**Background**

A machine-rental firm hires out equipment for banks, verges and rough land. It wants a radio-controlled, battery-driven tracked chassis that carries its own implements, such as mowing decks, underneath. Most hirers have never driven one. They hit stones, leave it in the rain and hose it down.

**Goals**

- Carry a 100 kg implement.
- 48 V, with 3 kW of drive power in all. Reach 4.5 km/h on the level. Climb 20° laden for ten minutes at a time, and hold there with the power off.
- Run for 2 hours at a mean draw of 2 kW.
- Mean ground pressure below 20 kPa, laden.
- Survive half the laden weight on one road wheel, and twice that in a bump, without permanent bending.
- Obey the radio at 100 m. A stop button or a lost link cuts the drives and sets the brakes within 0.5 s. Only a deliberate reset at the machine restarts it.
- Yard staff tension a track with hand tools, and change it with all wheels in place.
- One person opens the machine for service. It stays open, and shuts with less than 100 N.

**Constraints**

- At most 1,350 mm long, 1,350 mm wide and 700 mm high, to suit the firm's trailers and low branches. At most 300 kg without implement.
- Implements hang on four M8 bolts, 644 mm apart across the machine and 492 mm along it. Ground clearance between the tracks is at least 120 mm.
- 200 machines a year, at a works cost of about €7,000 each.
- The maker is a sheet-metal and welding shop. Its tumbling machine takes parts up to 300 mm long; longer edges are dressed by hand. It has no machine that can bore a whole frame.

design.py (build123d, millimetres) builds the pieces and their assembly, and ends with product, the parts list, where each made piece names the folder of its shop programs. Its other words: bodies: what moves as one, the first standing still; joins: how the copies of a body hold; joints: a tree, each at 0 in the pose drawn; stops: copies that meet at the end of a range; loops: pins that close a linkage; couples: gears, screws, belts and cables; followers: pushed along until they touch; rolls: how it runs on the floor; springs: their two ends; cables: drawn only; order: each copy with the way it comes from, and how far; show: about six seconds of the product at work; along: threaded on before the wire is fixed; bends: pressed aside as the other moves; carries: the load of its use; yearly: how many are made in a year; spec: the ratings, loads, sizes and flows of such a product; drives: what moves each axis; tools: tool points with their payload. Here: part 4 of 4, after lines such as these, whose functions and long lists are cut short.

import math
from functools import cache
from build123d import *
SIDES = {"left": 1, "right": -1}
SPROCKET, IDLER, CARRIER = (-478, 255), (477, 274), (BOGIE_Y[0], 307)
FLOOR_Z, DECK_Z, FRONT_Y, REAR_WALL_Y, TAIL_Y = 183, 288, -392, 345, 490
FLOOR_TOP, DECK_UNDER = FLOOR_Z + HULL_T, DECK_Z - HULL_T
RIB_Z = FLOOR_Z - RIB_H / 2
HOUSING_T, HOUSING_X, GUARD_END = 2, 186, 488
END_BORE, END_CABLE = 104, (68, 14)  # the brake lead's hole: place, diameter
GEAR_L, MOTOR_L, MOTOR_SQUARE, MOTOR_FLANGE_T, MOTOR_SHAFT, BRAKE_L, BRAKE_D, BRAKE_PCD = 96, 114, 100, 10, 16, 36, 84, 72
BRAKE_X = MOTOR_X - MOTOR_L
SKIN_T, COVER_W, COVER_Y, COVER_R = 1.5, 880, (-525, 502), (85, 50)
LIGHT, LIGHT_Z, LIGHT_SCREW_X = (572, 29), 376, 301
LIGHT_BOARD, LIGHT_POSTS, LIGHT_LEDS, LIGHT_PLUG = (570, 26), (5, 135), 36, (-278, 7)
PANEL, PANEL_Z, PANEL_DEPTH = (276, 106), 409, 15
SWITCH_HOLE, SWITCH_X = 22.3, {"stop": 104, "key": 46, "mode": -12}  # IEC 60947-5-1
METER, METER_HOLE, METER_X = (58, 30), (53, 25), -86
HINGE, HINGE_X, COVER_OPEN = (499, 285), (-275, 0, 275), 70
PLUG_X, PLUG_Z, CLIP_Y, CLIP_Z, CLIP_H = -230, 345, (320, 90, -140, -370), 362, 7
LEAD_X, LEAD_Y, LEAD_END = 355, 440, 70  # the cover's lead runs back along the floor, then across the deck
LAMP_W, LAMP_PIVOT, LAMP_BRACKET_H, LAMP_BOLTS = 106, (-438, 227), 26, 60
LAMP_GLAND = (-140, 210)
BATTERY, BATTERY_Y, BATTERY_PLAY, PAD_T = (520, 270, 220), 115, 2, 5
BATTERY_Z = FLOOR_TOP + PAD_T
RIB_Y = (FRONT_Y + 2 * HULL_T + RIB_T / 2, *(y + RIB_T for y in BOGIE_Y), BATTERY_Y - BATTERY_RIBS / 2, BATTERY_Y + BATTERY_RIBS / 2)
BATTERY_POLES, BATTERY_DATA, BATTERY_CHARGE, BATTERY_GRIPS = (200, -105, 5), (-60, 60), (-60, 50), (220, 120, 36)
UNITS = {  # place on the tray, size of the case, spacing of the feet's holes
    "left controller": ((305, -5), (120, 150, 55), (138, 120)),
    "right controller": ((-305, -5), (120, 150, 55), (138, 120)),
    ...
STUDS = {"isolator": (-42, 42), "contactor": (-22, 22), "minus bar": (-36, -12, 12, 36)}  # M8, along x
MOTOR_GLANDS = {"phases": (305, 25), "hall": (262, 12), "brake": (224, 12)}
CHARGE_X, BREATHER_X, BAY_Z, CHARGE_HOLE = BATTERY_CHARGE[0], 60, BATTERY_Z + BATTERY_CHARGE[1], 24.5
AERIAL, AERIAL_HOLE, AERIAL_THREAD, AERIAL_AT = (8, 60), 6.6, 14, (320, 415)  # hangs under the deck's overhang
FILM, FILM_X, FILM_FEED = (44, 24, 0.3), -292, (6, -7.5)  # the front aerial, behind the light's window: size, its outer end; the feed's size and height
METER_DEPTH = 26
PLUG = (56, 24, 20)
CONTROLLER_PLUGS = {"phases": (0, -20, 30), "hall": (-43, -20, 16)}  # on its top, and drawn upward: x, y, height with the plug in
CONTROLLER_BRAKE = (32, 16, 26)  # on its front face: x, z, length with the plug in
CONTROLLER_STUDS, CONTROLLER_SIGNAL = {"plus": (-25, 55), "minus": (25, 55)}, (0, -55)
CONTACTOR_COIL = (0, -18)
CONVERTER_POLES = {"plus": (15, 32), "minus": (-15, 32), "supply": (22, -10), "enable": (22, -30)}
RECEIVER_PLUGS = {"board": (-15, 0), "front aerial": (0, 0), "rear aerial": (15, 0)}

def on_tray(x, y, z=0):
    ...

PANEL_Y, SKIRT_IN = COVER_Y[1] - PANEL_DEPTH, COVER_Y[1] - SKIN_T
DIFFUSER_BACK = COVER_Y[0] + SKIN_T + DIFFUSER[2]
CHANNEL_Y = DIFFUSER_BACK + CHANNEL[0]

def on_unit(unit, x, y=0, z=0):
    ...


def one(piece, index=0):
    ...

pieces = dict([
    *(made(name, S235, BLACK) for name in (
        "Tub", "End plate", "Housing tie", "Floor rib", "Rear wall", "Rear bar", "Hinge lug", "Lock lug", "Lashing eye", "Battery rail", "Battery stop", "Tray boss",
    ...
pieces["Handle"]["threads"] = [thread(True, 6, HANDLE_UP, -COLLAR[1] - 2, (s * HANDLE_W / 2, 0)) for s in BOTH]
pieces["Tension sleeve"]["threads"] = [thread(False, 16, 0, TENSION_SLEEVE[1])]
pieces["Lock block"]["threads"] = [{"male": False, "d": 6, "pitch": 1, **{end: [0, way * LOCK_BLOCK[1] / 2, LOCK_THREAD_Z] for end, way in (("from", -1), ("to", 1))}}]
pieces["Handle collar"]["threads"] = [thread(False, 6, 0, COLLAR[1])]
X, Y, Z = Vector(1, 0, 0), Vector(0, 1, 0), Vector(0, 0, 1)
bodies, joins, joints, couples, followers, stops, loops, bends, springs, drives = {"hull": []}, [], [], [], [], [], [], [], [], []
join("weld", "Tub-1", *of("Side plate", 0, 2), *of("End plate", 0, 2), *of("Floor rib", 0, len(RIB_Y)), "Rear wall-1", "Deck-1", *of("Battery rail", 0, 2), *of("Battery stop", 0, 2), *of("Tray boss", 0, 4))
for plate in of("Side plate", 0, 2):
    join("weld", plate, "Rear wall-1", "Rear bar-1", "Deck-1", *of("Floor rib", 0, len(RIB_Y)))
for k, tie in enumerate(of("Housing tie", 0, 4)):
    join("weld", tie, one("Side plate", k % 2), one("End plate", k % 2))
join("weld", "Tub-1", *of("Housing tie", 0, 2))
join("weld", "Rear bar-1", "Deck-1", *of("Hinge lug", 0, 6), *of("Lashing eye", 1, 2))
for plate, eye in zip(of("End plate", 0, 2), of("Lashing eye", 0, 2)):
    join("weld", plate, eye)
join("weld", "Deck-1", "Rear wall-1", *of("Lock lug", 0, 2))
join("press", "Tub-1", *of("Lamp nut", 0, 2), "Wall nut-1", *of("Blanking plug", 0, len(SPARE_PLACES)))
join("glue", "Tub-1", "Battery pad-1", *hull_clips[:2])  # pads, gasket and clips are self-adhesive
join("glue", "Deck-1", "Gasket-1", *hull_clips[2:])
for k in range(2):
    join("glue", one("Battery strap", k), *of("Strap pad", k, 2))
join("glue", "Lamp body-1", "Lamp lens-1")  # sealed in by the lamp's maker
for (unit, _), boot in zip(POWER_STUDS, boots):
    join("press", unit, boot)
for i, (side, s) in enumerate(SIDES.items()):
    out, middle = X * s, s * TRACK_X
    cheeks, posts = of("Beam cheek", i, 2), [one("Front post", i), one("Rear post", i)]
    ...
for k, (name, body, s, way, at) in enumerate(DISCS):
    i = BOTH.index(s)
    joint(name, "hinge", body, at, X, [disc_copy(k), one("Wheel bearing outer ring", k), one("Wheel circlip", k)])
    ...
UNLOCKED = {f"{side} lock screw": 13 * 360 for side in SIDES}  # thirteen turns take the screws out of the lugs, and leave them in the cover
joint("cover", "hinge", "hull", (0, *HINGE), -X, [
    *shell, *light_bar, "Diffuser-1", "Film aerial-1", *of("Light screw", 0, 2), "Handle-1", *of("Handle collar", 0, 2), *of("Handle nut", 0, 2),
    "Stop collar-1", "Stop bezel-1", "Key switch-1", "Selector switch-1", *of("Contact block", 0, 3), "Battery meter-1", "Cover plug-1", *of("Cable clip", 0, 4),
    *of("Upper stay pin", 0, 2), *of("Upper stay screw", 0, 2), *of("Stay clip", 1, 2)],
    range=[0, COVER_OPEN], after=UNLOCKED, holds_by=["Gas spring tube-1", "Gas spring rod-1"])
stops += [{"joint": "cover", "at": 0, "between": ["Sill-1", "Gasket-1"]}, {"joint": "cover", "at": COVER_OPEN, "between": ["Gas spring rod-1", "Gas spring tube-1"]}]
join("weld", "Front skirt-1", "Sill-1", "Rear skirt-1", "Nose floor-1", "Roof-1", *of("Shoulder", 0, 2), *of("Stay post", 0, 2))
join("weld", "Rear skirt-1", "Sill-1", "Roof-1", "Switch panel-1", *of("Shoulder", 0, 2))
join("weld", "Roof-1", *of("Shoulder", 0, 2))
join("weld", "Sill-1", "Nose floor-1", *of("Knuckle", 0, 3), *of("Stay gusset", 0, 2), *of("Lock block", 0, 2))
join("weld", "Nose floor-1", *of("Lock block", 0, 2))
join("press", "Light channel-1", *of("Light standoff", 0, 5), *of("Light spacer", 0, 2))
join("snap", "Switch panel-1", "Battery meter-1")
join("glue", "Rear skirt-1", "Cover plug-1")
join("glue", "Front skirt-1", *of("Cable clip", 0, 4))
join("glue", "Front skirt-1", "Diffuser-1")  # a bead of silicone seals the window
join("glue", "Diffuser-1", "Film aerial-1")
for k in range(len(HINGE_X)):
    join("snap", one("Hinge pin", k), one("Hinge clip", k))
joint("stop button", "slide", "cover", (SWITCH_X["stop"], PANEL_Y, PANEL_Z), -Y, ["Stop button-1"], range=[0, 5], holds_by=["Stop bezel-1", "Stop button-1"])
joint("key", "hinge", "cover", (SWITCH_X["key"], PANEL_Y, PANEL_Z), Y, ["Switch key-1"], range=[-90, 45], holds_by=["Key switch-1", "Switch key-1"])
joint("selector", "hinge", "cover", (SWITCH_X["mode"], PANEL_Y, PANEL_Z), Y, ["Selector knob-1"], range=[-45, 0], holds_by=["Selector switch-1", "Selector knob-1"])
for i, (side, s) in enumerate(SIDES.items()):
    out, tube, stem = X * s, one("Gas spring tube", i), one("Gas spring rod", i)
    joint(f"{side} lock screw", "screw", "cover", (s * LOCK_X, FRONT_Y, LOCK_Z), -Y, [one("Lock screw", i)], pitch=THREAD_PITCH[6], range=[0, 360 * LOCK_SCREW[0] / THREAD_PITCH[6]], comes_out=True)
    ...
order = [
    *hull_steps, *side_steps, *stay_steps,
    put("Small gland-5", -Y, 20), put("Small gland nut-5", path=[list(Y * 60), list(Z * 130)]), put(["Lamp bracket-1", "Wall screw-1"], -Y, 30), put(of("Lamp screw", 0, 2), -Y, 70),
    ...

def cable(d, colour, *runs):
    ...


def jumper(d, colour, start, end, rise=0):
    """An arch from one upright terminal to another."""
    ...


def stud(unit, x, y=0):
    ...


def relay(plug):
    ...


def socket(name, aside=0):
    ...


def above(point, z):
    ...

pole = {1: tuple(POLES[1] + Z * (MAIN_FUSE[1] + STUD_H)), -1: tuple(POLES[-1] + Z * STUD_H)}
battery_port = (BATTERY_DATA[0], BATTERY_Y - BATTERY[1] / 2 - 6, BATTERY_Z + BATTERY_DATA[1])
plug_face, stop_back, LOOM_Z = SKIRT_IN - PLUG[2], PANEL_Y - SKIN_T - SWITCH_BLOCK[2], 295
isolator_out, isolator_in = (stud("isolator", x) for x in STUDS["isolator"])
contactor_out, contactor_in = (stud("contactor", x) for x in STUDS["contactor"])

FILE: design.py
minus = [stud("minus bar", x) for x in STUDS["minus bar"]]
radio = {name: stud("receiver", *at) for name, at in RECEIVER_PLUGS.items()}
(stop_x, stop_y), (coax_x, coax_y) = ((LEAD_X + aside, LEAD_Y + aside) for aside in (-14, 14))  # both are tied alongside the cover's lead
film_feed = (DIFFUSER_BACK + FILM_FEED[0] / 2, LIGHT_Z + FILM_FEED[1])
cables = [
    jumper(8, "red", pole[1], isolator_in, 10),
    jumper(8, "red", isolator_out, contactor_in, 10),
    jumper(8, "black", pole[-1], minus[1], 10),
    jumper(8, "red", contactor_out, stud("left controller", *CONTROLLER_STUDS["plus"]), 30),
    jumper(8, "red", contactor_out, stud("right controller", *CONTROLLER_STUDS["plus"]), 20),
    jumper(8, "black", minus[3], stud("left controller", *CONTROLLER_STUDS["minus"]), 50),
    jumper(8, "black", minus[0], stud("right controller", *CONTROLLER_STUDS["minus"]), 10),
    jumper(3, "red", isolator_out, stud("small fuse", 15), 10),
    jumper(3, "red", stud("small fuse", -15), relay("48 V")),
    jumper(3, "red", stud("small fuse", -15), stud("converter", *CONVERTER_POLES["plus"])),
    jumper(3, "black", stud("converter", *CONVERTER_POLES["minus"]), minus[2], 10),
    jumper(5, "grey", stud("converter", *CONVERTER_POLES["supply"]), socket("supply")),
    jumper(4, "grey", stud("converter", *CONVERTER_POLES["enable"]), socket("enable")),
    *(jumper(4, "grey", socket("safety", aside), relay(plug), rise) for plug, aside, rise in (("supply", -7, 24), ("reset", -2, 18), ("watchdog", 5, 0))),
    jumper(4, "grey", relay("contactor"), stud("contactor", *CONTACTOR_COIL)),
    jumper(4, "grey", socket("receiver"), radio["board"]),
    *(jumper(4, "grey", socket(f"{side} drive"), stud(f"{side} controller", *CONTROLLER_SIGNAL)) for side in SIDES),
    cable(4, "grey", ("hull", socket("battery"), above(socket("battery"), 251), (-6, -160, 251), (-6, -55, 251), (battery_port[0], -55, battery_port[2]), battery_port)),
    cable(3, "black", ("hull", radio["rear aerial"], above(radio["rear aerial"], LOOM_Z + 10), (AERIAL_AT[0], -60, LOOM_Z + 20), (*AERIAL_AT, LOOM_Z + 20), (*AERIAL_AT, DECK_UNDER + AERIAL_THREAD))),
    cable(5, "black", ("hull", radio["front aerial"], above(radio["front aerial"], 270), (215, -255, 270), (215, -95, 262), (coax_x, -95, 225), (coax_x, 0, FLOOR_TOP + CLIP_H),
                       (coax_x, 230, FLOOR_TOP + CLIP_H), (coax_x, 296, DECK_Z + CLIP_H), (coax_x, coax_y, DECK_Z + CLIP_H), (LEAD_END, coax_y, DECK_Z + CLIP_H)),
          ("cover", (-300, coax_y, CLIP_Z), (-390, coax_y, CLIP_Z), (-421, 420, CLIP_Z), (-421, -430, CLIP_Z), (-370, *film_feed), (FILM_X, *film_feed))),
    cable(5, "yellow", ("hull", relay("stop"), above(relay("stop"), LOOM_Z), (210, -165, LOOM_Z), (210, -70, 240), (stop_x, -70, FLOOR_TOP + 34), (stop_x, 0, FLOOR_TOP + CLIP_H), (stop_x, 230, FLOOR_TOP + CLIP_H),
                        (stop_x, 296, DECK_Z + CLIP_H), (stop_x, stop_y, DECK_Z + CLIP_H), (LEAD_END + 150, stop_y, DECK_Z + CLIP_H)),
          ("cover", (SWITCH_X["stop"], stop_back - 50, PANEL_Z - 12), (SWITCH_X["stop"], stop_back, PANEL_Z - 12))),
    cable(9, "black", ("hull", (CHARGE_X, REAR_WALL_Y - 22, BAY_Z), (CHARGE_X, BATTERY_Y + BATTERY[1] / 2 + 6, BATTERY_Z + BATTERY_CHARGE[1]))),
    cable(5, "black", ("hull", (-LAMP_W / 2, -432, LAMP_GLAND[1]), (LAMP_GLAND[0], -432, LAMP_GLAND[1]), (LAMP_GLAND[0], -350, LAMP_GLAND[1]), (-80, -330, 250), above(socket("lamp"), 250), socket("lamp"))),
    cable(8, "grey", ("hull", socket("cover"), above(socket("cover"), 280), (230, -180, 280), (230, -45, 232), (LEAD_X, -45, FLOOR_TOP + CLIP_H), (LEAD_X, 230, FLOOR_TOP + CLIP_H),
                      (LEAD_X, 296, DECK_Z + CLIP_H), (LEAD_X, LEAD_Y, DECK_Z + CLIP_H), (LEAD_END, LEAD_Y, DECK_Z + CLIP_H)),
          ("cover", (PLUG_X - 20, plug_face - 60, PLUG_Z - 4), (PLUG_X - 20, plug_face, PLUG_Z - 4))),
    *(cable(4, "grey", ("cover", (PLUG_X + 22 - 8 * k, plug_face, PLUG_Z + 4), (PLUG_X + 22 - 8 * k, 425 - 8 * k, PLUG_Z + 4), (x, 425 - 8 * k, PANEL_Z), (x, back, PANEL_Z)))
      for k, (x, back) in enumerate([(METER_X, PANEL_Y - METER_DEPTH), *((SWITCH_X[name], stop_back) for name in ("mode", "key"))])),
    cable(4, "grey", ("cover", (PLUG_X - PLUG[0] / 2, SKIRT_IN - 10, PLUG_Z), (-390, SKIRT_IN - 10, CLIP_Z), (SKIN_T + CLIP_H - COVER_W / 2, 440, CLIP_Z), (SKIN_T + CLIP_H - COVER_W / 2, -440, CLIP_Z),
                      (-380, CHANNEL_Y - 12, LIGHT_Z + LIGHT_PLUG[1]), (LIGHT_PLUG[0], CHANNEL_Y - 12, LIGHT_Z + LIGHT_PLUG[1]))),
]
for side, s in SIDES.items():
    unit, z = f"{side} controller", SPROCKET[1]
    # Behind its gland each motor lead rises in a service loop and comes down on its plug, which lifts off with the tray in place
    for lead, d, colour, rise_y, top in (("phases", 13, "orange", -310, 350), ("hall", 5, "grey", -335, 325)):
        x, end = s * MOTOR_GLANDS[lead][0], on_unit(unit, *CONTROLLER_PLUGS[lead])
        cables.append(cable(d, colour, ("hull", (x, SPROCKET[0] + MOTOR_SQUARE / 2 + 6, z), (x, rise_y, z), (x, rise_y, top), above(end, top), end)))
    # The brake's lead loops out of the housing's open end, and back in through the end plate
    x, loop_x, hole_y, end = s * MOTOR_GLANDS["brake"][0], s * (HOUSING_X - 16), SPROCKET[0] + END_CABLE[0], relay(f"{side} brake")
    cables.append(cable(4, "grey", ("hull", (s * (BRAKE_X - BRAKE_L), SPROCKET[0], z - 25), (loop_x, SPROCKET[0], z - 25), (loop_x, hole_y, z), (x, hole_y, z),
                                    (x, -335, z), (x, -300, LOOM_Z), above(end, LOOM_Z), end)))
    (at, case, _), (x, z, plug) = UNITS[unit], CONTROLLER_BRAKE
    port = Vector(on_tray(at[0] + x, at[1] - case[1] / 2 - plug, z))
    bend, end = tuple(port - Y * 20), relay(unit)
    cables.append(cable(5, "grey", ("hull", port, bend, above(bend, LOOM_Z + 15), above(end, LOOM_Z + 15), end)))

product = {
    "name": "Tracked multifunction robot chassis",
    "yearly": 200,
    "pieces": pieces,
    "bodies": bodies,
    "joins": joins,
    "joints": joints,
    "stops": stops,
    "loops": loops,
    "couples": couples,
    "followers": followers,
    "bends": bends,
    "springs": springs,
    "drives": drives,
    "rolls": {"along": [0, -1, 0], "wheels": [[f"{side} sprocket", one("Sprocket", i)] for i, side in enumerate(SIDES)], "driven_by": "left sprocket"},
    # The bare chassis has no tool. An implement such as a mowing deck hangs in the open space under the hull, on four M8 bolts through the two braced ribs.
    "tools": [{"on": "Floor rib-2", "at": [0, (RIB_Y[1] + RIB_Y[2]) / 2, RIB_Z], "payload_kg": 100}],
    "carries": [{"on": ["Floor rib-2", "Floor rib-3"], "newtons": 1000}],
    "cables": cables,
    "order": order,
    "show": [
        {"light": True, "seconds": 0.5},
        {"move": {f"{side} sprocket": 432 for side in SIDES}, "seconds": 1.6},
        {"move": {f"{side} sprocket": 0 for side in SIDES}, "seconds": 1.6},
        {"move": {"stop button": 5}, "seconds": 0.3},
        {"move": UNLOCKED, "seconds": 0.5},
        {"move": {"cover": COVER_OPEN}, "seconds": 1.2},
        {"move": {"cover": 0}, "seconds": 1},
    ],
    "spec": {"size": [1220, 1187, 602], "grams": 260000, "volts": 48, "watts": 3000},
}
